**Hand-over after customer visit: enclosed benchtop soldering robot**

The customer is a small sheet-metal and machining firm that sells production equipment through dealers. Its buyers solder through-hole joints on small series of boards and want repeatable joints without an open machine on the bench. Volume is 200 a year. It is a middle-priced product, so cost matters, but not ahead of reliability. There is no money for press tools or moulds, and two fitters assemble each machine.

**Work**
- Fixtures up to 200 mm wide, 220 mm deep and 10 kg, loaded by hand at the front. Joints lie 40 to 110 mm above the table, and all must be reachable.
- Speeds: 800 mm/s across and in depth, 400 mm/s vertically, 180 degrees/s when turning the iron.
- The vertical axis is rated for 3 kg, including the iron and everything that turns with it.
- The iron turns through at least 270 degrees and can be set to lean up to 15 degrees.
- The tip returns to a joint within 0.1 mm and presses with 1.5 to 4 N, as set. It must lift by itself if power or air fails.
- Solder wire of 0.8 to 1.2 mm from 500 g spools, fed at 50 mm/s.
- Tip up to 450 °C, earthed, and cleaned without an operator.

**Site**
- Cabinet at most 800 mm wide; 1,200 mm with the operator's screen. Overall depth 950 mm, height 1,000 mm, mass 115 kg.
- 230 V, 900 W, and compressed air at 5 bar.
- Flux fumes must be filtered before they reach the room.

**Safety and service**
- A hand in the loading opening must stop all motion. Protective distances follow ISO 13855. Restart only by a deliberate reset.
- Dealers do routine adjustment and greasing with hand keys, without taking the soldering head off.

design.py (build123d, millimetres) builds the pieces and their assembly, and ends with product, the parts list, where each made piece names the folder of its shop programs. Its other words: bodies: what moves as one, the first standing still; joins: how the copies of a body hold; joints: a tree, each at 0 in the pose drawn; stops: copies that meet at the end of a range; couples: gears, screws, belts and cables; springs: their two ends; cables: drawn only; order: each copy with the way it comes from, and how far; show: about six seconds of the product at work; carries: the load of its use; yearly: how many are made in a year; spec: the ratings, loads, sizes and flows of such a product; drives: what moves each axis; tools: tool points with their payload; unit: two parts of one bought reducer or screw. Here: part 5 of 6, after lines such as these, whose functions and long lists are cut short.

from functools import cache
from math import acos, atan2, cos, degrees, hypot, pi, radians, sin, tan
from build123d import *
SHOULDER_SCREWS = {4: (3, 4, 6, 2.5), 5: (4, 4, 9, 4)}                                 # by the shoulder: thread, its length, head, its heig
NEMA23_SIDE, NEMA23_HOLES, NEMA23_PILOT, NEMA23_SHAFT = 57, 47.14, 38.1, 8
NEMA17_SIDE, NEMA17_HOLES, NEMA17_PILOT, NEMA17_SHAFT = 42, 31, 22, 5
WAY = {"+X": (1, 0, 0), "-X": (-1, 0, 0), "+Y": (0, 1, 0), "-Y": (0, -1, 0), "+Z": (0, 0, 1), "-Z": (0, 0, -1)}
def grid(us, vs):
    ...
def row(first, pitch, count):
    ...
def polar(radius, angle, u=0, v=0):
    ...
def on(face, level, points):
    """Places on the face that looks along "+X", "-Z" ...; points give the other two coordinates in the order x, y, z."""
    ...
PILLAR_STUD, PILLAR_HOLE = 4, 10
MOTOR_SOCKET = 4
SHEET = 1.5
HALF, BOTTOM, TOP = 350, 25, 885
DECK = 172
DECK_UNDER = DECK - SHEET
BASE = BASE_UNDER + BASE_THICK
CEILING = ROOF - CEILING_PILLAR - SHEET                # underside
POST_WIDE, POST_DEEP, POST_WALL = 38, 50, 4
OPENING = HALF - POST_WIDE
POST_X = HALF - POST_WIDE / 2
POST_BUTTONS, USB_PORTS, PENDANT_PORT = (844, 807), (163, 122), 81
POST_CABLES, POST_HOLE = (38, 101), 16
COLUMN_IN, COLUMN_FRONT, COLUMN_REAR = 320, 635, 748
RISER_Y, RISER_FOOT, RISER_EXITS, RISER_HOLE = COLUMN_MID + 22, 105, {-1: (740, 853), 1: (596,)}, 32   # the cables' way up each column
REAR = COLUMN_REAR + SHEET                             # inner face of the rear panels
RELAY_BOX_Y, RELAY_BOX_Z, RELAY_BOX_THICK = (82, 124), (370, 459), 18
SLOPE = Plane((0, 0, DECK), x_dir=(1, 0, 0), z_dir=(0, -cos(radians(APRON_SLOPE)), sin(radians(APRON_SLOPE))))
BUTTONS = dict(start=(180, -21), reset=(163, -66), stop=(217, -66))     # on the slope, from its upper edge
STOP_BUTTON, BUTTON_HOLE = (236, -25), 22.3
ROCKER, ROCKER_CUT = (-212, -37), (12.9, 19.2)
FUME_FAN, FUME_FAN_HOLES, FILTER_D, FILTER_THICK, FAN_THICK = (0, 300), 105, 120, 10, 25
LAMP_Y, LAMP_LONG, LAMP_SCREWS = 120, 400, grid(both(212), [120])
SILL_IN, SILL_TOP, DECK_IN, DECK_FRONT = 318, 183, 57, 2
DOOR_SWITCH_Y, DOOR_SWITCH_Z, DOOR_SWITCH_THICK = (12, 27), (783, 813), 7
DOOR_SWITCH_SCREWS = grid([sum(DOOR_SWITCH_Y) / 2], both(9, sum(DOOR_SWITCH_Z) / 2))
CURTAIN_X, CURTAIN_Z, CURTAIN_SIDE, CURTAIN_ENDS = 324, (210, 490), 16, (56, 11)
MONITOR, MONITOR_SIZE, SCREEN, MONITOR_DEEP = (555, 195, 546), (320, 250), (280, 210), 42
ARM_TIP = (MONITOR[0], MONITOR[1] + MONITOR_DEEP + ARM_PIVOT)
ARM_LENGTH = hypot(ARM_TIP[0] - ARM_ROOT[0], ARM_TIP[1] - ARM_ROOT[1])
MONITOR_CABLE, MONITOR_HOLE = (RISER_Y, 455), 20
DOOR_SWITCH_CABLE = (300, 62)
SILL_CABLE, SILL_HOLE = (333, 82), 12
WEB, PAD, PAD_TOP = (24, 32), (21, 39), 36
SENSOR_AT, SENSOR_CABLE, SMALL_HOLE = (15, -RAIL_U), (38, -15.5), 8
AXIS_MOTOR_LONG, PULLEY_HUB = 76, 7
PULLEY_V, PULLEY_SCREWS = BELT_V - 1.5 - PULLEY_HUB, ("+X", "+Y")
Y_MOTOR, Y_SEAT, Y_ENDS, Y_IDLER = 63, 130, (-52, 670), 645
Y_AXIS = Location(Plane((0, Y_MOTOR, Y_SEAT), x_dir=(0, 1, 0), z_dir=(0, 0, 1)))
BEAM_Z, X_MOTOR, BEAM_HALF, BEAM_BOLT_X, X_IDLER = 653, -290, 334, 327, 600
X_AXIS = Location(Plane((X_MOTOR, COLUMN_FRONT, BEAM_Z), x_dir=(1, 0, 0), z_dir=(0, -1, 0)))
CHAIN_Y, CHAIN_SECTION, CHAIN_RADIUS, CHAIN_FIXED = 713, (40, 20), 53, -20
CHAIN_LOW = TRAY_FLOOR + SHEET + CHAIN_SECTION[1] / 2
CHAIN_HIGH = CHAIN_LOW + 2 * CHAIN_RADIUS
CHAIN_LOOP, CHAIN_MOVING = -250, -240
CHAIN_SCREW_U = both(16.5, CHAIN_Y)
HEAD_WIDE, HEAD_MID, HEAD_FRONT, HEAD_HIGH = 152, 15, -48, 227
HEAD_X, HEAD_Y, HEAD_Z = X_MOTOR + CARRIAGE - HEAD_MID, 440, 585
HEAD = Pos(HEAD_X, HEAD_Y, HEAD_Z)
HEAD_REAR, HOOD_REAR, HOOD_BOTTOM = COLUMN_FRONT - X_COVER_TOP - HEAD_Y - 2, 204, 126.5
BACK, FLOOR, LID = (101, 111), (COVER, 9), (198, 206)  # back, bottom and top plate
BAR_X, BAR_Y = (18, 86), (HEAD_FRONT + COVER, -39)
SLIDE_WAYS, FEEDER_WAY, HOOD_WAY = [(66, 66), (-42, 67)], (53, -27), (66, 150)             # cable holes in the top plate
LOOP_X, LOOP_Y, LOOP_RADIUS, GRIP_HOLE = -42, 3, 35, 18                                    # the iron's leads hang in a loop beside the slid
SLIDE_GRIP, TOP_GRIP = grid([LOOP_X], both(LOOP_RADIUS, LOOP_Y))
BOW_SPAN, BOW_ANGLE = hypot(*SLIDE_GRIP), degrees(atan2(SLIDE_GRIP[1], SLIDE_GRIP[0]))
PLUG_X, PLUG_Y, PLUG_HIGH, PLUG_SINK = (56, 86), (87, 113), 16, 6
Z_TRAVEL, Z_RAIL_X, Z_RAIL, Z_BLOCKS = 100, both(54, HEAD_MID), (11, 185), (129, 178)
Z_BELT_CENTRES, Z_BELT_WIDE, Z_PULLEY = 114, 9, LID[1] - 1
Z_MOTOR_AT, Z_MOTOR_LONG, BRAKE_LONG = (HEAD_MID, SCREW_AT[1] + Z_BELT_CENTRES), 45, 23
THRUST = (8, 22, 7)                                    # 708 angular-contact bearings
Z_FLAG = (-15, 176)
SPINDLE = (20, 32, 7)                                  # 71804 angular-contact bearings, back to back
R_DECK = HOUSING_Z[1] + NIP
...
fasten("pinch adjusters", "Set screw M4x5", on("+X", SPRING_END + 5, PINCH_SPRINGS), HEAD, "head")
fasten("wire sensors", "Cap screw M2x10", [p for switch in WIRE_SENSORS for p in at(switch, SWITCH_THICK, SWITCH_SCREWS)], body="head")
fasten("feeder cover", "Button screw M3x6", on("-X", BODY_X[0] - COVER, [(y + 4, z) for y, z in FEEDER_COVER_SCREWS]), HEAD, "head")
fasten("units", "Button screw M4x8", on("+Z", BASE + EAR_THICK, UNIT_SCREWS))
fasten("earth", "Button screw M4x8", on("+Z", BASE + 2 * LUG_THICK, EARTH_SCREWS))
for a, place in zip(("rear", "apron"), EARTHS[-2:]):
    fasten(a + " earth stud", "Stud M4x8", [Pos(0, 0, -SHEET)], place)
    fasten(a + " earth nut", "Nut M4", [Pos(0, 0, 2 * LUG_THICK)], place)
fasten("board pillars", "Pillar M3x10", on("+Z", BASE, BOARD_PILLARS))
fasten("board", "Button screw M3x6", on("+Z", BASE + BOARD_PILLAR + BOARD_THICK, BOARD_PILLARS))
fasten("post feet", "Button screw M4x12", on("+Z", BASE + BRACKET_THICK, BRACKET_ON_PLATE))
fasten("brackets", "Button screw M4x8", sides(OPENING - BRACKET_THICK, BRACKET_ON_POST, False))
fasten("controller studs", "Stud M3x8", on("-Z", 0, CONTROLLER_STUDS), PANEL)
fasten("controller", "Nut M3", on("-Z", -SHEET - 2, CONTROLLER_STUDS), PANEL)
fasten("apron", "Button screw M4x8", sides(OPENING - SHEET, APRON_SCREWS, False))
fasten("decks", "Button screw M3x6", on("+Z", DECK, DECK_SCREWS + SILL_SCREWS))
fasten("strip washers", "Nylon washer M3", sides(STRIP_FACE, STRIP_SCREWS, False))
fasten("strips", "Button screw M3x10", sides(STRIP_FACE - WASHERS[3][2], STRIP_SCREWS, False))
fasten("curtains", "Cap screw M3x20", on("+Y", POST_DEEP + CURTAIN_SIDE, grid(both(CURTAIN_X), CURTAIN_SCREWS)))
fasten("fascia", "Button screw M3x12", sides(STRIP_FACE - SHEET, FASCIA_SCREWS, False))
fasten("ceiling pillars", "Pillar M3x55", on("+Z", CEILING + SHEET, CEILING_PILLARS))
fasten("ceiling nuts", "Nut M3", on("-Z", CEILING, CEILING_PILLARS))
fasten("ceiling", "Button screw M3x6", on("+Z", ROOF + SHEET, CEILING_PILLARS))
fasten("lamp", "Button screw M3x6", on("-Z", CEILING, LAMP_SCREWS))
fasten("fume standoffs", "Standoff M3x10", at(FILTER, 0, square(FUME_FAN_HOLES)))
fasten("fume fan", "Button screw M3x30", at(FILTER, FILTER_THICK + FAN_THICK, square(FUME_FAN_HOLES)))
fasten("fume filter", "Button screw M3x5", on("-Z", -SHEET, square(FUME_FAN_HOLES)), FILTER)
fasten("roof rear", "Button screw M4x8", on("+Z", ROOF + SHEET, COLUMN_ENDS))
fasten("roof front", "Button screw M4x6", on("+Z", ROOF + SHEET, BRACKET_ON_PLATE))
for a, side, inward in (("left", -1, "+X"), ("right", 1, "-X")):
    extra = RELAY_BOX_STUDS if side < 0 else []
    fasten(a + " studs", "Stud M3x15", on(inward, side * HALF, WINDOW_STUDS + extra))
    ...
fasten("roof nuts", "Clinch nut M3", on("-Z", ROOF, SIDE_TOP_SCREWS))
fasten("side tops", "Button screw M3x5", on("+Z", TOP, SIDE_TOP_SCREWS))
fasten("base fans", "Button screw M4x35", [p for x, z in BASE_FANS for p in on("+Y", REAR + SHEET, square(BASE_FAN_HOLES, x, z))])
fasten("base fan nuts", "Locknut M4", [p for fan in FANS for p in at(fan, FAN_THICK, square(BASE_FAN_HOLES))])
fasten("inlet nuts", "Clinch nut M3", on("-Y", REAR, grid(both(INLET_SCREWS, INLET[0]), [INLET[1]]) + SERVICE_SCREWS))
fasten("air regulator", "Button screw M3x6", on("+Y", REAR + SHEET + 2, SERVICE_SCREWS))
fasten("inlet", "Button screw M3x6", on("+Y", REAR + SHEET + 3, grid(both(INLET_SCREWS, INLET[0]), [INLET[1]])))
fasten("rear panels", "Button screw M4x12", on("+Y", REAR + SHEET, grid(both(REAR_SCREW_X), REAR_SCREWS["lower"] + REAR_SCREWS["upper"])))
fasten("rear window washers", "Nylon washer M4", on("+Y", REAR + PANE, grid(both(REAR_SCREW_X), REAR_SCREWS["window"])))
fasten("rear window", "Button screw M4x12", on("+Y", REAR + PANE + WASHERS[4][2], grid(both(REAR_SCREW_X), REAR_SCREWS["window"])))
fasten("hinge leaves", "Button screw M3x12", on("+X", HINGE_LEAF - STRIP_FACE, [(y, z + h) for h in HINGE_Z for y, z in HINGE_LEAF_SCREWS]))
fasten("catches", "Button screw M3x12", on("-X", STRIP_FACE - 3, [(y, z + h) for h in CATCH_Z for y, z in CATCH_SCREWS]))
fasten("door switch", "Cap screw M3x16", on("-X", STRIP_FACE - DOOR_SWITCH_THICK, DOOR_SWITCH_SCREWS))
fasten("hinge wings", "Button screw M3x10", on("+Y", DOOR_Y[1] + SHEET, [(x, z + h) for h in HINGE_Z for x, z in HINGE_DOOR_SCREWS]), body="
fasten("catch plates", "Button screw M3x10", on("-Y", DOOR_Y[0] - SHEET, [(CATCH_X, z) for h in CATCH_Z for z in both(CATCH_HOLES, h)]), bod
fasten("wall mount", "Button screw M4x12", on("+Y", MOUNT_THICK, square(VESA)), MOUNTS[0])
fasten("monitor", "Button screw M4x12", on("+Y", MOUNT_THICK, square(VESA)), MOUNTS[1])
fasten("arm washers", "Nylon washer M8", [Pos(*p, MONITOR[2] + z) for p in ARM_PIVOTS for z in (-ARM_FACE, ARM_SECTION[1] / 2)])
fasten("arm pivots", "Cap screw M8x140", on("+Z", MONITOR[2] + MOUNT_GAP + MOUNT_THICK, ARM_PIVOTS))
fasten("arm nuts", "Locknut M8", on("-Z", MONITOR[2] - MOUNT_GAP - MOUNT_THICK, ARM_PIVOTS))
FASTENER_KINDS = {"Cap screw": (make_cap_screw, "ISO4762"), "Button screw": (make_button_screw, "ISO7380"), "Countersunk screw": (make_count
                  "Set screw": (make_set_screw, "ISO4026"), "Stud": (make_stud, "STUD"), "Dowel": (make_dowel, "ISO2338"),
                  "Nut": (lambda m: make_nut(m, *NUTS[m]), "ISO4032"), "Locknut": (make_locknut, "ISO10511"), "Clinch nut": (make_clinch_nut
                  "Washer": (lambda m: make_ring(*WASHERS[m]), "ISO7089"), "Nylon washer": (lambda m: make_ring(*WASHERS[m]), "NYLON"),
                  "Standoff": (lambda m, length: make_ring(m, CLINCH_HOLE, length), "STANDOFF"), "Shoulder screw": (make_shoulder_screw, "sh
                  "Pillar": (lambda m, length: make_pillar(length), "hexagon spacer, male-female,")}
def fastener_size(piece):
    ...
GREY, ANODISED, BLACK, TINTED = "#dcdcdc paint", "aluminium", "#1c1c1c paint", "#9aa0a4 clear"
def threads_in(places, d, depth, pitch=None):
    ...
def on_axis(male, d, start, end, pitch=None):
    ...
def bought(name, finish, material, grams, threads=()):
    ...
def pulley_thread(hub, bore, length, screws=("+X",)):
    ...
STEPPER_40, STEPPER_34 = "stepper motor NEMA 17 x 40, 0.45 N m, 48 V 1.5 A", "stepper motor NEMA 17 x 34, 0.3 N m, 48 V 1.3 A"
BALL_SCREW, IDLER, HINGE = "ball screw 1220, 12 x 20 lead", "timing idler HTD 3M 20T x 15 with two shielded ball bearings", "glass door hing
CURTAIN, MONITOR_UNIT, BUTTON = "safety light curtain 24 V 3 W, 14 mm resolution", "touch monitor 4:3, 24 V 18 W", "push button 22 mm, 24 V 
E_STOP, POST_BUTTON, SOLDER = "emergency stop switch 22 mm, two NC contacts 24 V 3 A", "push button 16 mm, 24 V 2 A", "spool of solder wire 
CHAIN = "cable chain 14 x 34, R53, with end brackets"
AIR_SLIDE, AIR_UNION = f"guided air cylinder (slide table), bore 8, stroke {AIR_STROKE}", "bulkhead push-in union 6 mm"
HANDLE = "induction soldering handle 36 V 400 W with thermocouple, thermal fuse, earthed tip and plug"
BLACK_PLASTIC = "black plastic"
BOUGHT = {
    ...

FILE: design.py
    "Feed rotor": bought(STEPPER_34, "steel", "steel", 7),
    "Axis pulley": bought("timing pulley HTD 3M 20T x 15, bore 8", ANODISED, "aluminium", 13, pulley_thread(16, NEMA23_SHAFT, PULLEY_HUB, PULLEY_SCREWS)),
    "Z pulley": bought("timing pulley HTD 3M 20T x 9, bore 8", ANODISED, "aluminium", 10, pulley_thread(16, NEMA23_SHAFT, PULLEY_HUB)),
    "R motor pulley": bought("timing pulley GT2 20T x 6, bore 5", ANODISED, "aluminium", 5, pulley_thread(14, NEMA17_SHAFT, PULLEY_HUB)),
    "R pulley": bought("timing pulley GT2 60T x 6, bore 17, with two M2.5 holes in its face", ANODISED, "aluminium", 32, pulley_thread(28, SHAFT_SEAT, R_HUB) + threads_in(on("+Z", R_TOP - R_PULLEY, R_FLAG_SCREWS), 2.5, 6)),
    "Idler sleeve": bought(IDLER, "steel", "steel", 4.5),
    "Idler wheel": bought(IDLER, ANODISED, "aluminium", 10),
    "Y belt": bought("timing belt HTD 1350-3M-15", "black rubber", "rubber", 50),
    "X belt": bought("timing belt HTD 1260-3M-15", "black rubber", "rubber", 47),
    "Z belt": bought("timing belt HTD 288-3M-9", "black rubber", "rubber", 7),
    "R belt": bought("timing belt GT2 208-6", "black rubber", "rubber", 2),
    "Home sensor": bought("slotted optical switch 24 V 15 mA", BLACK_PLASTIC, "PC", 4),
    "Lever switch": bought("subminiature lever switch 24 V 1 A, 0.1 N", BLACK_PLASTIC, "PBT-GF30", 1),
    "Motion sensor": bought("reflective optical sensor 24 V 15 mA", BLACK_PLASTIC, "PC", 1),
    "Pinch knob": bought("knurled thumb screw M3 x 10 with high head", "stainless steel", "stainless steel", 4, on_axis(True, 3, 0, -10)),
    "Head plug": bought("keyed hybrid plug and socket, 2 poles 36 V 16 A, 11 poles 48 V 3 A, 2 air ports", BLACK_PLASTIC, "PA6 V0", 30),
    "Cable chain": bought(CHAIN, BLACK_PLASTIC, "PA6", 100),
    "Chain end": bought(CHAIN, BLACK_PLASTIC, "PA6", 5, threads_in(on("+Z", CHAIN_HIGH + CHAIN_SECTION[1] / 2, grid([CHAIN_MOVING + 10], CHAIN_SCREW_U)), 3, 3)),
    "Head junction": bought("plug-in terminal block, 12 poles, 24 V 2 A", "green plastic", "PA6 V0", 20),
    "Ball screw": bought(BALL_SCREW, "steel", "steel", 155, on_axis(True, THRUST[0], LID[0], Z_PULLEY, 1)),
    "Ball nut": bought(BALL_SCREW, "steel", "steel", 130),
    "Thrust inner ring": bought("angular-contact ball bearing 708, 8 x 22 x 7", "steel", "steel", 4),
    "Thrust outer ring": bought("angular-contact ball bearing 708, 8 x 22 x 7", "steel", "steel", 8),
    "Screw locknut": bought("ball-screw support locknut RN8, M8 x 1, with locking set screw", "blackened steel", "steel", 6, on_axis(False, THRUST[0], 0, 6.5, 1)),
    "Spindle inner ring": bought("angular-contact ball bearing 71804, 20 x 32 x 7", "steel", "steel", 8),
    "Spindle outer ring": bought("angular-contact ball bearing 71804, 20 x 32 x 7", "steel", "steel", 10),
    "Outboard inner ring": {"bought": "BEARING 688"},
    "Outboard outer ring": {"bought": "BEARING 688"},
    "Pinch inner ring": {"bought": "BEARING 623"},
    "Pinch outer ring": {"bought": "BEARING 623"},
    "Spool": bought(SOLDER, "#2e7d32 plastic", "PS", 25),
    "Solder coil": bought(SOLDER, "steel", "tin", 500),
    "Spool wave washer": bought("light wave spring 20 x 24, 6 N at 0.5 high", "stainless steel", "stainless spring steel 301", 0.5),
    "Air slide": bought(AIR_SLIDE, BLACK, "aluminium", 45, threads_in(on("+Y", AIR_BODY_Y[1], AIR_SCREWS), 3, 7)
                        + threads_in(on("-X", AIR_X[0], [(AIR_PORT_Y, AIR_PORT_Z)]) + on("+X", AIR_X[1], [(AIR_PORT_Y, AIR_PORT_Z)]), 5, 4)),
    "Air slide table": bought(AIR_SLIDE, BLACK, "aluminium", 25, threads_in(on("-Y", AIR_TABLE_Y[0], HOLDER_SCREWS), 3, 4.9)),
    "Air elbow": bought("low push-in elbow M5, 4 mm, with exhaust flow control", "nickel", "brass", 5, on_axis(True, 5, 0, -3.5)),
    "Air fitting": bought("straight push-in fitting M5, 4 mm", "nickel", "brass", 3, on_axis(True, 5, 0, -3.5)),
    "Speed valve": bought("exhaust flow control valve M5", "nickel", "brass", 12, on_axis(True, 5, 0, -3.5)),
    "Iron handle": bought(HANDLE, "stainless steel", "stainless steel", 52, on_axis(True, 14, SLEEVE_Z, SLEEVE_Z - 4, 1)),
    "Iron plug": bought(HANDLE, "nickel", "brass", 8),
    "Iron tip": bought("soldering tip for the induction handle, iron-plated copper, 2.4 flat", "chrome", "copper", 11),
    "Needle": bought("solder wire needle 1.3 bore, M4", "stainless steel", "stainless steel", 3, on_axis(False, 4, NEEDLE_HUB[1], NEEDLE_HUB[1] - 7.5)),
    "Thumb screw": bought("knurled thumb screw M3 x 12 with cone point", "stainless steel", "stainless steel", 2, on_axis(True, 3, 0, -10.8)),
    "Heater generator": bought("high-frequency heater generator 230 V 400 W with adjustable power limit", ANODISED, "aluminium", 1500),
    "Computer": bought("fanless industrial PC 24 V 20 W", BLACK, "aluminium", 1200),
    "Motion card": bought("five-axis motion controller 24 V 5 W", "#3a4a5a paint", "steel", 400),
    "Motor supply": bought("power supply 230 V to 48 V 350 W", ANODISED, "aluminium", 760),
    "Logic supply": bought("power supply 230 V to 24 V 100 W", ANODISED, "aluminium", 340),
    "Stepper driver": bought("stepper driver 48 V 4.2 A", BLACK, "aluminium", 230),

    "Safety relay": bought("safety relay 24 V 4 W, three two-channel inputs, monitored reset and feedback loop, contacts 230 V 6 A", "#e0c020 plastic", "PA6 V0", 300),
    "Contactor": bought("contactor 48 V DC 12 A with mirror contact, coil 24 V 2.4 W", "#c8c8c8 plastic", "PA6 V0", 250),
    "Air valve": bought("solenoid valve 3/2, 24 V 2 W", "#d8d8d8 paint", "aluminium", 90),
    "Air regulator": bought("air service unit: filter regulator to 7 bar, dump valve 24 V 2 W, precision regulator to 4 bar, gauges, 6 mm push-in", "#d8d8d8 paint", "aluminium", 480),
    "Wiring duct": bought("slotted wiring duct 25 x 40", "#a8b0b8 plastic", "PVC", 110),
    "Base fan": bought("fan 80 x 25, 24 V 2 W", BLACK_PLASTIC, "PBT-GF30", 80),
    "Fume fan": bought("fan 120 x 25, 24 V 6 W", BLACK_PLASTIC, "PBT-GF30", 160),
    "Fume filter": bought("activated carbon filter cassette 120 x 10", "#282828 plastic", "PP", 45),
    "Lamp": bought("LED bar 24 V 6 W", "white plastic", "aluminium", 150, threads_in(on("-Z", 0, [(x, 0) for x, y in LAMP_SCREWS]), 3, 8)),
    "Mains inlet": bought("IEC C14 inlet with switch, fuse and filter 230 V 6 A", BLACK_PLASTIC, "PA6 V0", 90),
    "Air inlet": bought(AIR_UNION, "nickel", "brass", 20, on_axis(True, 14, 0, -12, 1)),
    "Air inlet nut": bought("ring nut M14 x 1", "nickel", "brass", 4, on_axis(False, 14, 0, 4, 1)),
    "Panel button": bought(BUTTON, "#f4f4f4 paint", "stainless steel", 25, on_axis(True, 22, 0, -14, 1)),
    "Start cap": bought(BUTTON, "#4a9a48 plastic", "PC", 1),
    "Reset cap": bought(BUTTON, "#b4b038 plastic", "PC", 1),
    "Stop cap": bought(BUTTON, "#a82028 plastic", "PC", 1),
    "Emergency stop": bought(E_STOP, "#a82028 plastic", "PA6 V0", 30, on_axis(True, 22, 0, -14, 1)),
    "Emergency stop head": bought(E_STOP, "#a82028 plastic", "PC", 10),
    "Button nut": bought("ring nut M22 x 1", "nickel", "brass", 4, on_axis(False, 22, 0, 3, 1)),
    "Post button": bought(POST_BUTTON, "stainless steel", "stainless steel", 12, on_axis(True, 16, 0, -14, 1)),
    "Post button cap": bought(POST_BUTTON, "#d8d8d8 paint", "stainless steel", 1),
    "USB socket": bought("panel USB A socket 5 V, push-fit", "#404040 plastic", "PA6", 4),
    "Pendant socket": bought("panel USB A socket 5 V, M19 x 1", "#808080 paint", "zinc", 18, on_axis(True, 19, 0, -22, 1)),
    "Temperature controller": bought("two-channel temperature controller 24 V 3 W", "#303030 plastic", "ABS V0", 160),
    "Heater switch": {"bought": "SWITCH rocker"},
}


PLANNED_THREADS = {
    "Spool spindle": on_axis(True, 8, -3, -13) + on_axis(True, 6, KNOB_START + 2.5, KNOB_START + 12), "Spool knob": on_axis(False, 6, 0, 18),
    "Head front bar": threads_in(on("-Y", BAR_Y[0], [SPOOL_AT]), 8, BAR_Y[1] - BAR_Y[0]),
    "R shaft": on_axis(True, SPINDLE[0], R_DECK, R_PULLEY - 1, 1), "Ring nut": on_axis(False, SPINDLE[0], 0, R_NUT_HIGH, 1),
    "Blow nozzle": on_axis(False, 5, BLOW_TOP, BLOW_TOP - 6), **dict.fromkeys(("Wire nozzle", "Outlet nozzle"), on_axis(True, 5, -2, -BODY_BAR)),
    "Feeder body": threads_in(NOZZLE_SEATS, 5, BODY_BAR)}


def made(name, material, finish):
    return {"folder": name.lower().replace(" ", "_"), "material": material, "finish": finish, **({"threads": PLANNED_THREADS[name]} if name in PLANNED_THREADS else {})}


def fastener_piece(piece):
    kind, size = fastener_size(piece)
    name = f"{FASTENER_KINDS[kind][1]} {piece.rsplit(' ', 1)[1]}"
    if kind == "Pillar":
        return bought(name, "nickel", "brass", round(0.2 * size[1], 1), on_axis(True, 3, 0, -PILLAR_STUD) + on_axis(False, 3, size[1], size[1] - min(PILLAR_HOLE, size[1] - 1)))
    if kind == "Shoulder screw":
        m, long, head, high = SHOULDER_SCREWS[size[0]]
        grams = 0.006 * (size[0] ** 2 * size[1] + m ** 2 * long + head ** 2 * high)
        return bought(f"{name}, M{m} x {long}", "blackened steel", "steel", round(grams, 1), on_axis(True, m, 0, -long))
    return {"bought": name, **({"finish": GREY} if kind == "Stud" and size[0] == 3 else {})}       # the earth studs stay bare


def named(piece, first=1, last=None):
    return [f"{piece}-{k}" for k in range(first, (last or first) + 1)]


def ones(*pieces):
    return [piece + "-1" for piece in pieces]


def group_copies(group):
    piece, before = FASTENERS[group][0], 0
    for name, (other, places, body) in FASTENERS.items():
        if name == group:
            return named(piece, before + 1, before + len(places))
        before += len(places) * (other == piece)


BODIES = {
    "frame": ["Base plate-1"],
    "table": named("Rail block 15", 1, 4) + named("Table riser", 1, 2) + ones("Belt block", "Belt jaw", "Y saddle", "Fixture plate", "Home flag"),
    "y rotor": ones("Axis rotor", "Axis pulley", "Outboard inner ring"), "y idler": ["Idler wheel-1"],
    "x rotor": ["Axis rotor-2", "Axis pulley-2", "Outboard inner ring-2"], "x idler": ["Idler wheel-2"],
    "head": named("Rail block 15", 5, 8) + ["Belt block-2", "Belt jaw-2", "Home flag-2", "Home sensor-3", "Small bush-1"]
    + [c for piece in ("Upper link", "Lower link", "Rail 12", "Z pad", "Thrust outer ring", "Pinch spring") for c in named(piece, 1, 2)]
    + ones("X saddle", "Head back plate", "Head bottom plate", "Head front bar", "Head top plate", "Head cover", "Hood", "Cable cap", "Chain arm", "Chain end", "Head junction", "Head plug", "Lead grip",
           "Thrust housing", "Z motor", "Z brake", "Z belt", "Feeder plate", "Feeder body", "Feeder cover", "Feed motor", "Wire nozzle", "Outlet nozzle", "Lever switch", "Motion sensor",
           "Spool spindle", "Spool wave washer", "Spool knob"),
    "z rotor": ones("Z rotor", "Z pulley"),
    "ball screw": ["Z pulley-2"] + named("Thrust inner ring", 1, 2) + ones("Ball screw", "Screw locknut"),
    "slide": named("Rail block 12", 1, 4) + named("Spindle outer ring", 1, 2) + ["Home flag-3", "Home sensor-4", "Lead grip-2"]
    + ones("Z slide", "R housing", "Ball nut", "Outer spacer", "R motor plate", "R motor", "R belt"),
    "r rotor": ones("R rotor", "R motor pulley"),
    "spindle": named("Spindle inner ring", 1, 2) + ["Small bush-2"]
    + ones("R shaft", "Inner spacer", "Ring nut", "R pulley", "R flag", "R collar", "Tube holder", "Hanger", "Arc bracket", "Iron carrier", "Air slide",
           "Air elbow", "Speed valve", "Blow block", "Blow nozzle", "Jet tube", "Air fitting", "Iron spring"),
    "iron": named("Swivel", 1, 2) + ones("Air slide table", "Iron holder", "Iron plate", "Iron cover", "Iron handle", "Iron plug", "Iron sleeve", "Iron tip", "Needle arm", "Needle lever", "Thumb screw",
                                         "Needle rod", "Needle link", "Needle holder", "Needle"),
    "feed rotor": ones("Feed rotor", "Feed wheel"), "pinch": ones("Pinch block", "Pinch inner ring", "Pinch knob"), "pinch wheel": ones("Pinch wheel", "Pinch outer ring"),
    "spool": ones("Spool", "Solder coil"),
    "door": ones("Door", "Door magnet", "Pull plate") + named("Hinge wing", 1, 2) + named("Catch plate", 1, 4) + named("Catch keeper", 1, 2),
}
for group, (piece, places, body) in FASTENERS.items():
    BODIES[body] += group_copies(group)

UP, DOWN, FRONT, BEHIND, LEFT, RIGHT = (WAY[w] for w in ("+Z", "-Z", "-Y", "+Y", "-X", "+X"))


def put(names, way=None, travel=30, **more):
    names = [names] if isinstance(names, str) else names
    return [{"put": names, **({"from": [round(v, 4) for v in way], "travel": travel} if way else {}), **more}]


def drive(*groups, **more):
    """Steps that put in fasteners along their own axes."""
    steps = []
    for group in groups:
        piece, places, body = FASTENERS[group]
        kind, size = fastener_size(piece)
        ways = {}
        for name, place in zip(group_copies(group), places):
            ways.setdefault(tuple(round(v, 4) * (-1 if kind in ("Stud", "Standoff") else 1) for v in place.z_axis.direction), []).append(name)
        for way, names in ways.items():
            steps += put(names, way, {"Pillar": PILLAR_STUD, "Nut": 12, "Locknut": 12, "Nylon washer": 12, "Shoulder screw": 10}.get(kind, size[-1]) + 2, **more)
    return steps


def aside(name, steps, way=None, travel=30, **more):
    """A group that is built on the bench and then put in."""
    return [{"group": name, "steps": steps}] + put("@" + name, way, travel, **more)


def earth_steps(a, k):
    way = EARTHS[k - 1].z_axis.direction
    return drive(a + " earth stud") + put(f"Earth lock washer-{k}", way, 10) + put(f"Earth lug-{k}", way, 10) + drive(a + " earth nut")


def side_steps(a, k, out, inward, *more):
    steps = (put(a.title() + " side panel-1") + drive(a + " studs", a + " sill studs") + put(a.title() + " sill-1", inward) + drive(a + " sill nuts", a + " ledge nuts") + put(f"Sill bush-{k}", UP)
             + put([f"Side window-{k}", *more], inward) + drive(a + " washers", a + " nuts"))
    return aside(a + " side", steps, out, 60)


def axis_steps(a, k, out, along):
    """The channel of X or Y with its guides, drive and saddle; k counts the copies, out is its v and along its s."""
    back = Vector(out) * -1
    blocks = named("Rail block 15", 4 * k - 3, 4 * k)
    motor = put([f"Axis motor-{k}", f"Axis rotor-{k}"]) + put(f"Axis pulley-{k}", out) + drive(a + " pulley")
    return (put(["Y channel-1", "X beam-1"][k - 1]) + put(f"Channel bush-{k}", out)
            + put([f"Rail 15-{2 * k - 1}"] + blocks[:2], out) + put([f"Rail 15-{2 * k}"] + blocks[2:], out) + drive(a + " far rails")
            + drive(a + " near rails", aside={b: list(Vector(along) * 300) for b in blocks})
            + put(named("Stop block", 2 * k - 1, 2 * k), out) + drive(a + " stops") + put(named("Buffer", 2 * k - 1, 2 * k), out) + drive(a + " buffers") + put(f"Home sensor-{k}", out) + drive(a + " sensor")
            + aside(a + " motor", motor, back, 60) + drive(a + " motor") + put(f"Idler block-{k}", back) + drive(a + " idler washer")
            + put([f"Idler sleeve-{k}", f"Idler wheel-{k}"], out) + drive(a + " idler") + put(a.upper() + " belt-1", in_place="threaded")
            + put(f"Pulley bracket-{k}", out) + put([f"Outboard inner ring-{k}", f"Outboard outer ring-{k}"], out) + drive(a + " outboard")
            + put(f"Belt block-{k}", out) + put(f"Belt jaw-{k}", out) + drive(a + " jaw") + put(a.upper() + " saddle-1", out) + drive(a + " saddle", a + " belt block")
            + put(f"Home flag-{k}", out) + drive(a + " flag"))


SPINDLE_STEPS = (put("R housing-1") + put(ones("Spindle inner ring", "Spindle outer ring"), UP, 45) + put(ones("Outer spacer", "Inner spacer"), UP, 40) + put(["Spindle inner ring-2", "Spindle outer ring-2"], UP)
                 + put("R shaft-1", DOWN, 75) + put("Ring nut-1", UP) + drive("ring nut", "housing dowels") + put("Z slide-1", BEHIND) + drive("r housing")
                 + put(ones("Ball screw", "Ball nut"), UP, 185) + drive("ball nut") + put("Thrust housing-1", UP, 45) + put(ones("Thrust inner ring", "Thrust outer ring"), UP, 45)
                 + put(["Thrust inner ring-2", "Thrust outer ring-2"], UP, 40) + put("Screw locknut-1", UP))
TOP_STEPS = put("Head top plate-1") + put("Z pad-2", DOWN) + put("Home sensor-3", DOWN) + drive("z sensor") + put(ones("Head junction", "Head plug", "Lead grip"), UP) + drive("junction", "head plug")
HEAD_STEPS = (put("Head back plate-1") + drive("head dowels") + put(["Rail 12-1"] + named("Rail block 12", 1, 2), FRONT) + put(["Rail 12-2"] + named("Rail block 12", 3, 4), FRONT) + drive("z low rails")
              + drive("z high rails", aside={b: [0, 0, -Z_TRAVEL] for b in named("Rail block 12", 1, 4)}) + aside("spindle", SPINDLE_STEPS, FRONT, 40) + drive("z slide") + put("Home flag-3", LEFT) + drive("z flag")
              + put("R motor plate-1", UP, 40) + drive("r plate", "r post") + put(["Home sensor-4", "Lead grip-2"], UP) + drive("r sensor") + put(ones("R motor", "R rotor"), DOWN) + drive("r motor")
              + put("R pulley-1", UP) + drive("r pulley") + put("R motor pulley-1", UP) + drive("r motor pulley") + put("R belt-1", in_place="threaded") + put("R flag-1", UP) + drive("r flag")
              + put("Head bottom plate-1", DOWN, 45) + drive("head floor") + put("Z pad-1", UP, 3) + put("Head front bar-1", FRONT) + drive("bar below")
              + aside("top plate", TOP_STEPS, UP, 50) + drive("head top", "bar above", "thrust housing") + put(ones("Z motor", "Z rotor", "Z brake"), DOWN) + drive("z motor", "z motor washers", "z motor nuts")
              + put(named("Z pulley", 1, 2), UP) + drive("z motor pulley", "z screw pulley") + put("Z belt-1", in_place="threaded") + drive("hood pillars", "hood pins"))
FEEDER_STEPS = (put("Feeder body-1") + aside("feed motor", put(ones("Feed motor", "Feed rotor")) + put("Feed wheel-1", FRONT) + drive("feed wheel"), BEHIND, 30) + drive("feed motor")
                + put("Pinch block-1", FRONT) + drive("pinch pin") + aside("pinch wheel", put("Pinch wheel-1") + put(ones("Pinch inner ring", "Pinch outer ring"), BEHIND), FRONT, 15)
                + put("Pinch knob-1", FRONT) + put(named("Pinch spring", 1, 2), RIGHT) + drive("pinch adjusters") + put("Wire nozzle-1", UP) + put("Outlet nozzle-1", DOWN, 40)
                + put(ones("Lever switch", "Motion sensor"), FRONT) + drive("wire sensors"))
IRON_STEPS = (put("Iron carrier-1") + drive("tilt pins") + put(ones("Air slide", "Air slide table"), FRONT) + drive("air slide") + put("Air elbow-1", RIGHT) + put("Speed valve-1", LEFT)
              + put("Blow block-1", FRONT) + drive("blow block") + put("Blow nozzle-1", BLOW.z_axis.direction * -1) + drive("blow nozzle") + put("Air fitting-1", BLOW.z_axis.direction, 6)
              + put("Jet tube-1", BLOW.z_axis.direction * -1, 8) + put("Iron holder-1", FRONT) + drive("iron holder", "upper spring pin", "lower spring pin") + put("Iron spring-1", RIGHT, 10)
              + put("Iron plate-1", DOWN) + drive("iron plate") + put(ones("Iron handle", "Iron plug"), DOWN, 65) + drive("iron handle") + put("Iron tip-1", DOWN) + put("Iron sleeve-1", DOWN, 60)
              + put("Iron cover-1", FRONT) + drive("iron cover") + put("Needle arm-1", LEFT) + drive("needle arm") + put("Needle lever-1", FRONT) + drive("needle lever")
              + put("Needle rod-1", UP, 40) + put("Thumb screw-1", LEFT) + put("Swivel-1", DOWN) + put("Needle link-1", FRONT) + put("Swivel-2", BEHIND) + drive("needle link")
              + put("Needle holder-1", NEEDLE.z_axis.direction) + put("Needle-1", NEEDLE.z_axis.direction * -1, 7, path=[list(NEEDLE.z_axis.direction * -7.5), [0, -30, 0]]) + drive("swivels")
              + put("Arc bracket-1", BEHIND) + drive("tilt washers", "tilt") + put("Hanger-1", BEHIND) + drive("arc washers", "arc") + put("R collar-1", UP) + drive("hanger") + put("Tube holder-1", LEFT) + drive("tube holder")
              + put("Small bush-2", UP))
APRON_STEPS = (put("Apron skirt-1") + put("Apron panel-1", SLOPE.z_dir) + drive("controller studs") + earth_steps("apron", 6) + put("Controller bezel-1", SLOPE.z_dir) + put("Heater switch-1", SLOPE.z_dir)
               + put("Temperature controller-1", -SLOPE.z_dir, 10) + drive("controller")
               + [s for k, cap in enumerate(("Start cap", "Reset cap", "Stop cap"), 1) for s in put([f"Panel button-{k}", cap + "-1"], SLOPE.z_dir, 40)]
               + put(ones("Emergency stop", "Emergency stop head"), SLOPE.z_dir, 50) + put(named("Button nut", 1, 4), -SLOPE.z_dir, 45))
FRONT_STEPS = (APRON_STEPS + put("Left post-1", LEFT) + put("Right post-1", RIGHT) + drive("apron") + put(named("Foot bracket", 1, 2) + named("Corner bracket", 1, 2), BEHIND) + drive("brackets") + put("Post bush-1", LEFT, 8) + put(named("Post cap", 1, 2), UP)
               + [s for k in (1, 2) for s in put([f"Post button-{k}", f"Post button cap-{k}"], FRONT)] + put(named("USB socket", 1, 2) + ["Pendant socket-1"], FRONT)
               + put(ones("Left edge strip", "Right edge strip"), FRONT, 40) + drive("strip washers", "strips") + put("Fascia-1", UP, 70) + drive("fascia")
               + [s for k in (1, 2) for s in put([f"{piece}-{k}" for piece in ("Light curtain", "Curtain lens", "Curtain foot", "Curtain top")], BEHIND, 10)] + drive("curtains")
               + put(named("Magnet catch", 1, 2) + ["Door switch-1"], FRONT) + drive("catches", "door switch"))
ROOF_STEPS = (put("Ceiling-1") + put(["Lamp-1", "Sill bush-3"], UP) + drive("lamp") + drive("fume standoffs") + put("Fume fan-1", UP) + drive("fume fan", "ceiling pillars", "ceiling nuts")
              + put("Roof-1", UP) + drive("roof nuts", "ceiling"))
REAR_STEPS = (put("Lower rear panel-1") + drive("inlet nuts") + earth_steps("rear", 5) + put(named("Base fan", 1, 2), FRONT) + drive("base fans", "base fan nuts") + put("Mains inlet-1", BEHIND, 50) + drive("inlet")
              + put(named("Air inlet", 1, 2) + ["Small bush-3"], BEHIND) + put(named("Air inlet nut", 1, 2), FRONT) + put("Air regulator-1", BEHIND) + drive("air regulator"))
DOOR_STEPS = (put("Door-1") + [s for k in (1, 2) for s in put([f"Hinge leaf-{k}", f"Hinge wing-{k}"], FRONT)] + put(named("Catch plate", 1, 2) + ["Pull plate-1"], FRONT)
              + put(named("Catch plate", 3, 4) + named("Catch keeper", 1, 2) + ["Door magnet-1"], BEHIND) + drive("hinge wings", "catch plates"))
ORDER = (put("Base plate-1") + put(named("Foot", 1, 4), DOWN, 12) + drive("base dowels") + put(named("Y stand", 1, 3), UP) + drive("stands") + put(ones("Left column", "Right column"), UP)
         + drive("columns", "front stand dowel", "rear stand dowel", "left column dowel", "right column dowel")
         + put([c for name in UNITS for c in named(name, 1, len(UNITS[name][1]))] + named("Wiring duct", 1, 2), UP, 100) + put(named("Earth lock washer", 1, 4), UP) + put(named("Earth lug", 1, 4), UP)
         + drive("units", "earth", "board pillars")
         + put("Interface board-1", UP) + drive("board")
         + aside("y axis", axis_steps("y", 1, UP, BEHIND), UP, 120) + drive("y channel") + put("Y end-1", FRONT) + put("Y end-2", BEHIND) + drive("y ends", "y tension")
         + put("Y cover-1", UP) + drive("y cover") + put(named("Table riser", 1, 2), UP) + drive("table dowels") + put("Fixture plate-1", UP) + drive("table")
         + aside("tray", put("Chain tray-1") + drive("tray nuts") + put(ones("Cable chain", "Chain end"), UP) + drive("chain fixed"), UP, 320) + drive("tray")
         + aside("x axis", axis_steps("x", 2, FRONT, RIGHT) + put("Chain arm-1", BEHIND) + drive("chain arm", "saddle dowels"), path=[[0, -8, 0], [0, 0, 320]])
         + drive("x channel") + put("X end-1", LEFT) + put("X end-2", RIGHT) + drive("x ends", "x tension")
         + put("X cover-1", FRONT) + drive("x cover") + put("Lower link-1", LEFT, 10) + put("Lower link-2", RIGHT, 10) + drive("lower links", "chain moving")
         + aside("head", HEAD_STEPS, UP, 350) + put("Upper link-1", LEFT, 10) + put("Upper link-2", RIGHT, 10) + drive("upper links", "head links")
         + put("Head cover-1", FRONT, 175) + drive("head cover")
         + put("Feeder plate-1", FRONT) + drive("feeder plate", "feeder pillars") + aside("feeder", FEEDER_STEPS, FRONT, 60) + drive("feeder body") + put("Feeder cover-1", FRONT, 70) + drive("feeder cover") + put("Small bush-1", DOWN)
         + put("Spool spindle-1", FRONT) + put(ones("Spool", "Solder coil"), FRONT, 80) + put("Spool wave washer-1", FRONT) + put("Spool knob-1", FRONT)
         + aside("iron unit", IRON_STEPS, DOWN, 25) + drive("collar key", "collar")
         + aside("roof", ROOF_STEPS, UP, 80) + drive("roof rear")
         + aside("front", FRONT_STEPS, FRONT, 130) + put(group_copies("post feet"), UP, 200) + drive("roof front")
         + side_steps("left", 1, LEFT, RIGHT, "Curtain relay-1") + side_steps("right", 2, RIGHT, LEFT) + drive("side tops")
         + put("Left column cover-1", LEFT, 40) + put("Right column cover-1", RIGHT, 40) + aside("rear", REAR_STEPS, BEHIND, 60)
         + put(named("Deck", 1, 2), BEHIND, 760) + drive("decks") + aside("cup", put("Dross cup-1") + put("Cup magnet-1", DOWN), UP) + put("Fume filter-1", DOWN) + drive("fume filter")
         + aside("hood", put("Hood-1") + put("Cable cap-1", UP) + drive("cable cap"), BEHIND, 370) + drive("hood")
         + put(ones("Rear window", "Upper rear panel"), BEHIND) + drive("rear panels", "rear window washers", "rear window")
         + aside("door", DOOR_STEPS, FRONT, 50) + put(group_copies("hinge leaves"), path=[[30, 0, 0], [0, 0, -310], [0, -150, 0]])
         + put(ones("Monitor bush", "Monitor mount"), RIGHT) + drive("wall mount")
         + aside("monitor", put(ones("Monitor", "Screen")) + put("Monitor mount-2", BEHIND) + drive("monitor"), FRONT, 50)
         + aside("arm", put("Monitor arm-1") + put("Arm sleeve-1", ARM.x_axis.direction * -1) + put("Arm sleeve-2", ARM.x_axis.direction)
                 + put("Arm cap-1", ARM.x_axis.direction * -1) + put("Arm cap-2", ARM.x_axis.direction), (1, 0.4, 0), 120)
         + put(group_copies("arm washers"), (1, 0.4, 0), 60) + put(named("Arm spacer", 1, 4), (1, 0.4, 0), 60) + drive("arm pivots", "arm nuts"))


# ================================================================ cables and air
# Rails   230 V 4 A   fused and switched inlet -> logic supply and motor supply, and by the safety relay's second output and the heater switch -> heater generator
#         48 V 7.3 A  motor supply -> two contactors in series -> the five drivers (4.2 A each)
#         36 V 5.6 A  heater generator, set to 200 W -> iron, by two cores of 2.5 mm2
#         24 V 4.2 A  logic supply -> interface board (fuse 5 A) -> safety relay, computer (which feeds the monitor), motion card, temperature controller, and all below
# Earth   from the inlet to its own screw on the base plate; straps go on to the rear panel and the apron, which carry mains parts, and a lead to the iron's tip;
#         the other panels are bonded at their screws, where the paint is masked
# Motors  driver 1 -> Y (3 A), 2 -> X (3 A, left column), 3 -> Z (2 A), 4 -> R (1.5 A), 5 -> feed (1.3 A), the last three by the right column and the chain;
#         step and direction from the motion card; no encoders, each axis homes on its slotted switch
# Outputs of the board: Z brake, iron valve, blow valve (switched by the motion card), dump valve, lamp (through its button on the post), three fans, curtain emitter
# Inputs  through the board to the motion card: Y and X home switches, start, stop, the safety relay's state; Z and R home switches, wire-out switch and wire motion sensor by the head's junction
# Stop    emergency stop, door switch and light curtain each reach the safety relay by two channels. Any of them drops both contactors and the rail SAFE, which alone feeds
#         the brake and the three valves: the drivers lose their power, the brake falls, the air is dumped and the spring lifts the iron. The stop button and the door also
#         cut the heater. The relay closes again only on the reset button, and only if both contactors' mirror contacts show them open
# Air     service unit (5 bar) -> dump valve -> blow valve -> nozzle, and -> precision regulator -> iron valve -> top of the air slide;
#         against the spring the tip presses with 2 N at 2.9 bar, and from 1 to 5 N as that regulator is set
# Iron    two heater cores, thermocouple, earth and two air tubes: by the head's plug, a hanging loop and the hollow spindle to the handle's plug and the air fittings
BEND, FEED_BEND = 4, 10                                # radius of a cable's bends, and of the solder wire's tube, in diameters
MAINS, POWER, SIGNAL, MOTOR, EARTH, AIR = "black rubber", "#b02020 plastic", "#707478 plastic", "#202020 plastic", "#58a830 plastic", "#3070c8 plastic"
OVER, CROSSING = 109, (108, 622)                       # height of the runs above the units; where cables cross under the Y channel
RISER_X = 334
CABLES = []


def lead(d, finish, *corners, bend=BEND):
    """A cable along corners, which it rounds; a body's name among them holds for those that follow."""
    body, route = "frame", []
    for corner in corners:
        if isinstance(corner, str):
            body = corner
        else:
            route.append((body, Vector(corner)))
    legs = [b - a for (_, a), (_, b) in zip(route, route[1:])]
    room = [leg.length * (0.98 if k in (0, len(legs) - 1) else 0.49) for k, leg in enumerate(legs)]
    ways = [leg.normalized() for leg in legs]
    stations = [(*route[0], ways[0])]
    for k, (body, corner) in enumerate(route[1:-1]):
        back = max(d / 2, min(bend * d * tan(radians(ways[k].get_angle(ways[k + 1]) / 2)), *room[k:k + 2]))
        stations += [(body, corner - ways[k] * back, ways[k]), (body, corner + ways[k + 1] * back, ways[k + 1])]
    CABLES.append({"d": d, "finish": finish, "through": [[body, [round(v, 2) for v in spot], [round(v, 3) for v in way]] for body, spot, way in stations + [(*route[-1], ways[-1])]]})


def pair(d, *corners):
    """A red and a black wire side by side."""
    for finish, shift in ((POWER, 0.35 * d), (MOTOR, -0.35 * d)):
        lead(d, finish, *(c if isinstance(c, str) else Vector(c) + (shift, shift, shift) for c in corners))


def spots(place, *points):
    return [tuple((place * Pos(*p)).position) for p in points]


def rise(spot, z):
    return [spot, (*spot[:2], z)]


def terminal(name, along, k=0):
    """Up from a unit's terminal strip; the farther from the duct, the higher."""
    long, wide, high = UNITS[name][0]
    x, y, z = spots(unit_places(name)[k], (along, wide / 2 - 9, high + TERMINAL))[0]
    return rise((x, y, z), min(max(OVER, z + 24) + 0.25 * max(abs(x) - 180, 0), DECK_UNDER - 5))


def plug(name, pin=0):
    x, y = PLUGS[name]
    return rise((BOARD_AT[0] + x + 2.5 * pin, BOARD_AT[1] + y, BASE + BOARD_PILLAR + BOARD_THICK), OVER - 0.3 * x)


def lug(k, reach):
    return spots(EARTHS[k], (-LUG_LONG, 0, 3), (-LUG_LONG - reach, 0, 3))


def direct(start, end):
    return [*start, *end[::-1]]

def ducted(side, start, end):
    """Joins two ends by the left or right duct; cables take its lanes in turn."""
    x, z = DUCTS[side > 0][0] + len(CABLES) % 3 * 7 - 7, BASE + 7 + len(CABLES) // 3 % 5 * 5.5
    first, last = ([*(part if abs(part[-1][0] - x) > 40 else part[:-1]), (x, *part[-1][1:]), (x, part[-1][1], z)] for part in (start, end))
    return direct(first, last)


def forth(part, y):
    """Carries an end on to y, from where it turns toward a duct."""
    return [*part, (part[-1][0], y, min(part[-1][2], Y_SEAT - 8))]


def behind_panel(x, v, depth, y=CROSSING[0]):
    return forth(spots(PANEL, (x, v, -depth), (x, v, -depth - 28)), y)


def riser(side, u, v, level):
    """From a level in a column down to the base; u and v give the lane."""
    y, foot = RISER_Y + u, RISER_FOOT + v
    return [(side * (RISER_X - v), y, level - v), (side * (RISER_X - v), y, foot), (side * (COLUMN_IN - 35 - u), y, foot), (side * (COLUMN_IN - 35 - u), CROSSING[1] + u, foot)]


def to_head(d, finish, source, u, v, *rest):
    """Up the right column, through the chain and in under the hood."""
    loop = [(x, CHAIN_Y + u, z) for angle in row(270, -22.5, 9) for x, z in [polar(CHAIN_RADIUS + v, angle, CHAIN_LOOP, CHAIN_LOW + CHAIN_RADIUS)]]
    lead(d, finish, *ducted(1, source, riser(1, u, v, CHAIN_LOW)), *loop, "head", (HEAD_X + HOOD_WAY[0] + u, CHAIN_Y + u, CHAIN_HIGH + v), *in_head(*rest))


def in_head(*corners):
    return [c if isinstance(c, str) else spots(HEAD, c)[0] for c in corners]


def onto_top(u, v):
    x, y = HOOD_WAY[0] + u, HOOD_WAY[1] + 15 + v
    return [(x, y, HOOD_BOTTOM + 15 + v), (x, y, LID[1] + 9 + v)]


def to_plug(d, finish, source, u, v):
    """Ends on the head's plug, and gives the pole from which the lead goes on."""
    x, y, z = onto_top(u, v)[1]
    to_head(d, finish, source, u, v, *onto_top(u, v), (x, PLUG_Y[1], z))
    return (x, PLUG_Y[0], z)


def abreast(corners, offset):
    """The corners of a lead that keeps its place in a bundle, whose middle follows corners."""
    points, offset = [Vector(c) for c in corners if not isinstance(c, str)], Vector(offset)
    ways = [(b - a).normalized() for a, b in zip(points, points[1:])]
    moved = []
    for point, before, after in zip(points, ways[:1] + ways, ways + ways[-1:]):
        mitre = (before + after).normalized()
        moved.append(tuple(point + offset - before * (offset.dot(mitre) / before.dot(mitre))))
        offset -= mitre * (2 * offset.dot(mitre))
    return [c if isinstance(c, str) else moved.pop(0) for c in corners]


# Gripped in the top plate and on the slide, the bundle rolls in an upright loop; from the slide it bows into the spindle, whose bore gives it room to twist
BUNDLE_X, BUNDLE_Z, LOOP_Z, BOW_Z, UNDER_COLLAR = 73.5, LID[1] + 13.5, 101, R_TOP + 7.5, COLLAR_Z[0] - 12
HALF_TURN = row(11.25, 22.5, 8)
LOOP = [(LOOP_X, *polar(LOOP_RADIUS, -a, LOOP_Y, LOOP_Z)) for a in HALF_TURN]
BOW = [(*polar(r, BOW_ANGLE), z) for a in HALF_TURN for r, z in [polar(BOW_SPAN / 2, a, BOW_SPAN / 2, BOW_Z)]]
BUNDLE = [(BUNDLE_X, TOP_GRIP[1] + 28, BUNDLE_Z), (BUNDLE_X, TOP_GRIP[1], BUNDLE_Z), (*TOP_GRIP, BUNDLE_Z), *LOOP, "slide", (*SLIDE_GRIP, R_DECK - 10), *BOW,
          (0, 0, R_TOP - 10), "spindle", (0, 0, SHAFT_BOTTOM + 30), (0, 0, UNDER_COLLAR)]


def to_iron(d, finish, source, u, v, angle, *rest):
    x, z = polar(4.3, angle)
    lead(d, finish, "head", *in_head(to_plug(d, finish, source, u, v), *abreast(BUNDLE, (x, 0, z)), *rest))


def to_handle(x, y):
    """A bow in front of the air slide leaves slack for its stroke and for the tilt."""
    return [(2 * x, -46, UNDER_COLLAR + 7), "iron", (2 * x, -46, IRON_PLUG_TOP + 6), (x, y, IRON_PLUG_TOP + 15), (x, y, IRON_PLUG_TOP)]


def relay(k):
    """From the safety relay's terminals, counted from its front, toward the right duct."""
    return forth(terminal("Safety relay", 8 * k - 32), CROSSING[1] - 14 + 2.5 * k)


def driver(k, along):
    return terminal("Stepper driver", along, k)


def contactor(k, along):
    """Leans to the rear, to bend wide into the duct close by."""
    spot, (x, y, z) = terminal("Contactor", along, k)
    return [spot, (x, y + 15, z)]


def valve(k, along):
    return forth(terminal("Air valve", along, k), CROSSING[0] + 6 + along)


# mains
INLET_BACK = REAR + SHEET - 45
lead(6, MAINS, *direct([(INLET[0], INLET_BACK, INLET[1] + 3)], terminal("Logic supply", -7)))
lead(3, EARTH, (INLET[0] + 18, INLET_BACK, INLET[1] - 8), (INLET[0] + 18, INLET_BACK - 14, INLET[1] - 8), (INLET[0] + 18, INLET_BACK - 14, INLET[1] - 32),
     (INLET[0] + 14, EARTH_SCREWS[0][1], BASE + 34), *lug(0, 19)[::-1])
lead(3, EARTH, *direct(lug(1, 50), lug(4, 50)))
lead(3, EARTH, *lug(2, 18), (APRON_EARTH[0], 20, BASE + 30), *lug(5, 20)[::-1])
lead(6, MAINS, *ducted(1, terminal("Logic supply", -20) + [(150, CROSSING[1], OVER)], terminal("Motor supply", 90)))
lead(5, MAINS, *direct(terminal("Logic supply", -32), terminal("Safety relay", 32)))
lead(5, MAINS, *ducted(1, relay(7), behind_panel(ROCKER[0], ROCKER[1] - 3, 16, CROSSING[0] - 4)))
lead(5, MAINS, *direct(spots(PANEL, (ROCKER[0], ROCKER[1] + 3, -16), (ROCKER[0], ROCKER[1] + 3, -40)) + [(ROCKER[0], CROSSING[0] - 20, DECK - 12)], terminal("Heater generator", 0)))
# drivers, computer and card
lead(6, POWER, *direct(rise(terminal("Motor supply", 60)[0], OVER + 20), terminal("Contactor", 16)))
lead(6, POWER, *direct(terminal("Contactor", -16), terminal("Contactor", 17, 1)))
for k in range(5):
    lead(4, POWER, *ducted(1, contactor(1, 5 * k - 18), driver(k, -36)))
    lead(3, SIGNAL, *ducted(1, terminal("Motion card", 55 - 12 * k), driver(k, 30)))
lead(5, POWER, *direct(terminal("Logic supply", 20) + [(x, CROSSING[1] + 10, OVER + 12) for x in (150, -150)], plug("supply")))
lead(4, POWER, *ducted(-1, plug("computer"), terminal("Computer", 55)))
lead(6, SIGNAL, *direct(plug("card"), terminal("Motion card", -47)))
lead(5, SIGNAL, *direct(terminal("Computer", -25), terminal("Motion card", -25)))
# safety relay: supply and SAFE, and each contactor's coil and mirror contact
lead(4, POWER, *direct(forth(plug("safety relay"), CROSSING[1] - 14), relay(0)))
for k in (0, 1):
    lead(4, SIGNAL, *ducted(1, relay(1 + k), contactor(k, 9)))
for name, (x, z) in zip(("right fan", "left fan"), BASE_FANS):
    pair(1.2, *direct(plug(name), [(x - 37, REAR - FAN_THICK, z + 26), (x - 37, REAR - FAN_THICK - 12, z + 26)]))
# apron and right post
for k, (side, source, name) in enumerate(((-1, plug("panel buttons", -1), "start"), (1, relay(3), "reset"), (-1, plug("panel buttons", 1), "stop"))):
    pair(1.5, *ducted(side, source, behind_panel(*BUTTONS[name], 32, CROSSING[0] + 4 * k)))
lead(4, POWER, *ducted(1, relay(4), behind_panel(*STOP_BUTTON, 42)))
lead(4, POWER, *ducted(-1, plug("controller"), behind_panel(-150, -42, 60, CROSSING[0] - 12)))
lead(3, SIGNAL, *direct(spots(PANEL, (-180, -35, -60), (-180, -35, -80)) + [(-180, CROSSING[0] - 20, DECK - 14)], terminal("Heater generator", 35)))
for source, z, back, (dy, dz) in ((terminal("Computer", 40), POST_BUTTONS[0], 26, (4, -2)), (plug("lamp", -1), POST_BUTTONS[1], 26, (4, 2)), (terminal("Computer", 25), USB_PORTS[0], 18, (0, -4)),
                                  (terminal("Computer", 10), USB_PORTS[1], 18, (-4, 1)), (terminal("Computer", -5), PENDANT_PORT, 22, (0, 0))):
    y, level = POST_CABLES[0] + dy, POST_CABLES[1] + dz
    way = ducted(-1, source, forth([(POST_X, back, z), (POST_X, y, z), (POST_X, y, level), (OPENING - 30 - dy, y, level)], CROSSING[0] + dy))
    if z in POST_BUTTONS:
        pair(1.5, *way)
    else:
        lead(3, SIGNAL, *way)
lead(4, MAINS, *ducted(1, forth(terminal("Computer", -12), 505), riser(1, 0, -7.5, MONITOR_CABLE[1] - 5.5)), (HALF + 60, RISER_Y, MONITOR_CABLE[1] + 2),
     *spots(ARM, (80, 0, -23), (ARM_LENGTH - 80, 0, -23)), (MONITOR[0] - 75, ARM_TIP[1] + 10, MONITOR[2] - 80), (MONITOR[0] - 75, MONITOR[1] + MONITOR_DEEP, MONITOR[2] - 80))
# light curtain
CURTAIN_BACK, CURTAIN_LEAD, (SILL_X, SILL_AT) = POST_DEEP + CURTAIN_SIDE, CURTAIN_Z[0] + 30, SILL_CABLE
lead(4, SIGNAL, *ducted(-1, plug("emitter"), forth([(CURTAIN_X, CURTAIN_BACK, CURTAIN_LEAD), (SILL_X, SILL_AT, CURTAIN_LEAD), (SILL_X, SILL_AT, DECK - 30)], CROSSING[0] + 10)))
lead(4, SIGNAL, (-CURTAIN_X, CURTAIN_BACK, CURTAIN_LEAD), (-SILL_X, SILL_AT + 6, CURTAIN_LEAD), (-SILL_X, SILL_AT + 6, RELAY_BOX_Z[0]))
lead(4, SIGNAL, *ducted(1, relay(5), [(-SILL_X - 8, SILL_AT + 6, RELAY_BOX_Z[0]), (-SILL_X - 8, SILL_AT + 6, CURTAIN_LEAD - 10), (-SILL_X, SILL_AT, SILL_TOP + 12),
                                       (-SILL_X, SILL_AT, Y_SEAT - 8), (35 - SILL_X, CROSSING[0] - 8, Y_SEAT - 8)]))
# Y and X
SENSOR_LEAD = [(SENSOR_AT[0] + 3, SENSOR_AT[1] + 7.5, PAD_TOP + 1.5), (*SENSOR_CABLE, PAD_TOP + 1.5), (*SENSOR_CABLE, -25)]
MOTOR_LEAD = [(NEMA23_SIDE / 2 + MOTOR_SOCKET, 0, 6 - AXIS_MOTOR_LONG), (87, 0, 6 - AXIS_MOTOR_LONG)]
X_SENSOR_LEAD = spots(X_AXIS, *SENSOR_LEAD, (SENSOR_CABLE[0], 42, -25), (15, 52, -25), (15, RISER_EXITS[-1][0] - BEAM_Z, -25))
lead(4.5, MOTOR, *ducted(1, driver(0, -10), forth(spots(AXIS_MOTORS[0], MOTOR_LEAD[0]), 150) + [(40, 150, OVER)]))
lead(2.5, SIGNAL, *ducted(-1, plug("y sensor"), spots(Y_AXIS, *SENSOR_LEAD)))
lead(4.5, MOTOR, *ducted(1, driver(1, -10), spots(AXIS_MOTORS[1], *MOTOR_LEAD)[:1] + [(X_MOTOR, 667, RISER_EXITS[-1][0]), (X_MOTOR + 4, RISER_Y - 8, RISER_EXITS[-1][0])] + riser(-1, -8, 0, RISER_EXITS[-1][0])))
lead(2.5, SIGNAL, *direct(plug("x sensor"), X_SENSOR_LEAD + [(X_SENSOR_LEAD[-1][0], RISER_Y - 3, RISER_EXITS[-1][0])] + riser(-1, -3, 0, RISER_EXITS[-1][0])[:-1]))
# door switch, lamp and fume fan, above the ceiling
PLENUM = RISER_EXITS[-1][1]
DOOR_LEAD = [(*DOOR_SWITCH_CABLE[:1], DOOR_SWITCH_Y[1], DOOR_SWITCH_SCREWS[0][1]), (*DOOR_SWITCH_CABLE, DOOR_SWITCH_SCREWS[0][1]), (*DOOR_SWITCH_CABLE, PLENUM)]
for source, u, start in ((None, 8, DOOR_LEAD), (plug("lamp", 1), 4, [(LAMP_SCREWS[0][0] - 8, LAMP_Y, CEILING + 6)]), (plug("fume fan"), 0, [(FUME_FAN[0] - 60, FUME_FAN[1] + 40, PLENUM - 3)])):
    x = 30 - COLUMN_IN - u
    way = start + [(x, *start[-1][1:]), (x, RISER_Y + u, PLENUM)] + riser(-1, u, 0, PLENUM)
    pair(1.5, *(direct(source, way[:-1]) if source else direct(relay(6), way)))
# head
(JX, JY), TOP_RUN, R_SOCKET, FEED_SOCKET = JUNCTION_AT, LID[1] + 3, R_DECK - 34, BODY_Y[1] + FEED_MOTOR_LONG - 6
Z_SOCKET = LID[0] - Z_MOTOR_LONG + 6
to_head(4, MOTOR, driver(2, -10), -12.5, 3, (HOOD_WAY[0] + 5, HOOD_REAR + 10, HOOD_BOTTOM + 18), (HOOD_WAY[0] + 5, Z_MOTOR_AT[1], Z_SOCKET), (HEAD_MID + NEMA23_SIDE / 2 + MOTOR_SOCKET, Z_MOTOR_AT[1], Z_SOCKET))
to_head(4, POWER, forth(plug("brake"), CROSSING[1] - 50), -12.5, -3, (HOOD_WAY[0] - 12.5, Z_MOTOR_AT[1], HOOD_BOTTOM + 12), (HEAD_MID + 23, Z_MOTOR_AT[1], HOOD_BOTTOM + 12))
to_head(4.5, SIGNAL, forth(plug("head"), CROSSING[1] - 60), -7.5, 3, *onto_top(-7.5, 3), (JX + 5, JY + 30, LID[1] + 11), (JX + 3, JY + 22, LID[1] + 11))
lead(4, MOTOR, "head", *in_head(to_plug(4, MOTOR, driver(3, -10), -2.5, -3), (R_CENTRES - 1, SLIDE_WAYS[0][1] + 3, TOP_RUN + 3), (R_CENTRES - 8, SLIDE_WAYS[0][1] + 3, 50), (R_CENTRES + 19, 62, 50),
                                (R_CENTRES + 19, 62, R_SOCKET - 8), "slide", (R_CENTRES, 40, R_SOCKET), (R_CENTRES, NEMA17_SIDE / 2 + MOTOR_SOCKET, R_SOCKET)))
lead(4, MOTOR, "head", *in_head(to_plug(4, MOTOR, driver(4, -10), -2.5, 3), (FEEDER_X + 2, 55, TOP_RUN), (FEEDER_X + 2, FEEDER_WAY[1] - 4, TOP_RUN), (FEEDER_X + 2, FEEDER_WAY[1] - 2, FEEDER_CABLE[1]),
                                (FEEDER_X - 2, FEED_SOCKET - 2, FEEDER_CABLE[1]), (FEED_AT[0] + 3, FEED_SOCKET, WHEEL_Z + NEMA17_SIDE / 2 + MOTOR_SOCKET)))
SENSOR_WAY = [(JX - 8, JY - 18, TOP_RUN), (SLIDE_WAYS[1][0], JY - 18, TOP_RUN), (*SLIDE_WAYS[1], TOP_RUN)]
SWITCH_BACK, SWITCH_Y = WIRE_SWITCH[0] - 2.5, BODY_FLOOR - 3
lead(2.5, SIGNAL, "head", *in_head(*SENSOR_WAY, (*SLIDE_WAYS[1], LID[0] - 8), (Z_FLAG[0] - 6.7, SLIDE_WAYS[1][1], LID[0] - 8)))
lead(2.5, SIGNAL, "head", *in_head((JX - 8, JY - 14, TOP_RUN), (LOOP_X - 5, JY - 14, TOP_RUN), (LOOP_X, SLIDE_WAYS[1][1], BUNDLE_Z), (*TOP_GRIP, BUNDLE_Z), *LOOP,
                                   "slide", (*SLIDE_GRIP, R_DECK - 10), (*SLIDE_GRIP, R_TOP), (R_TAB_X + 1.5, R_SENSOR_Y - 3, R_TOP)))
for side, end in ((-1, [(SWITCH_BACK - 10, BODY_Y[0] - 4, FEEDER_CABLE[1]), (SWITCH_BACK - 10, BODY_Y[0] - 2, WIRE_SWITCH[1] + 5), (SWITCH_BACK, SWITCH_Y, WIRE_SWITCH[1] + 2)]),
                  (1, [(PINCH_END - 2, BODY_Y[0] - 3, FEEDER_CABLE[1]), (PINCH_END - 2, BODY_Y[0] - 3, MOTION_SENSOR[1]), (MOTION_SENSOR[0] + 3.5, SWITCH_Y, MOTION_SENSOR[1])])):
    x, z = FEEDER_X - 2.5, FEEDER_CABLE[1] + 2.5 * side
    pair(1, "head", *in_head((JX + 5, JY - 22, TOP_RUN + 4 + side), (x, 60, TOP_RUN), (x, FEEDER_WAY[1] - 3, TOP_RUN), (x, FEEDER_WAY[1] - 3, z), (x, FEED_SOCKET, z), *end))
# iron and air
for (x, z), port, k in zip(AIR_INLETS, SERVICE_X[1:], (1, 0)):
    lead(6, AIR, (port, SERVICE_Y + 8, SERVICE_Z[0]), (port, SERVICE_Y + 8, SERVICE_Z[0] - 6), (x, SERVICE_Y + 2, z), (x, REAR + SHEET + 6, z))
    lead(6, AIR, *ducted(1, [(x, REAR + SHEET - 20, z), (x, REAR - 45, z), (x - 8, REAR - 75, OVER), (x - 8, CROSSING[1], OVER)], valve(k, 14)))
for k in (0, 1):
    pair(1.5, *ducted(-1, plug("valves", k - 1), valve(k, -14)))
pair(1.5, *direct(forth(plug("valves", 1), CROSSING[1] + 14), forth([(DUMP_CABLE[0], y, DUMP_CABLE[1]) for y in (SERVICE_Y - 12, CROSSING[1] + 40)], CROSSING[1] + 14)))
to_iron(4, AIR, valve(0, 0), 2.5, 3, 120, (AIR_X[1] + 11, AIR_PORT_Y, UNDER_COLLAR), (AIR_X[1] + 9, AIR_PORT_Y, AIR_PORT_Z + 6))
to_iron(4, AIR, valve(1, 0), 7.5, 3, 60, (50, BLOW_Y, UNDER_COLLAR), *spots(BLOW, (0, 0, 46), (0, 0, BLOW_TOP + 7)))
for along, u, v, angle, x in ((55, 12.5, 3, 0, 2), (48, 2.5, -3, 180, -2)):
    to_iron(3.5, POWER, terminal("Heater generator", along) + [(along - 215, 310, OVER + 12)], u, v, angle, *to_handle(x, -2))
to_iron(3, SIGNAL, behind_panel(-165, -60, 60, CROSSING[0] - 6), 12.5, -3, 300, *to_handle(3.5, 1.5))
to_iron(2, EARTH, lug(3, 14) + [(DUCTS[1][0] + x, EARTH_SCREWS[3][1], BASE + 28) for x in (20, 0)], 7.5, -3, 240, *to_handle(-3.5, 1.5))
# solder wire, and its PTFE tube from the feeder to the needle
lead(1, "steel", "head", *in_head((FEEDER_X - COIL_D / 2 + 2, WIRE_Y, SPOOL_AT[1] - 12), (WIRE_X, WIRE_Y, BODY_Z[1] + 16), (WIRE_X, WIRE_Y, BODY_Z[0] - 4)))
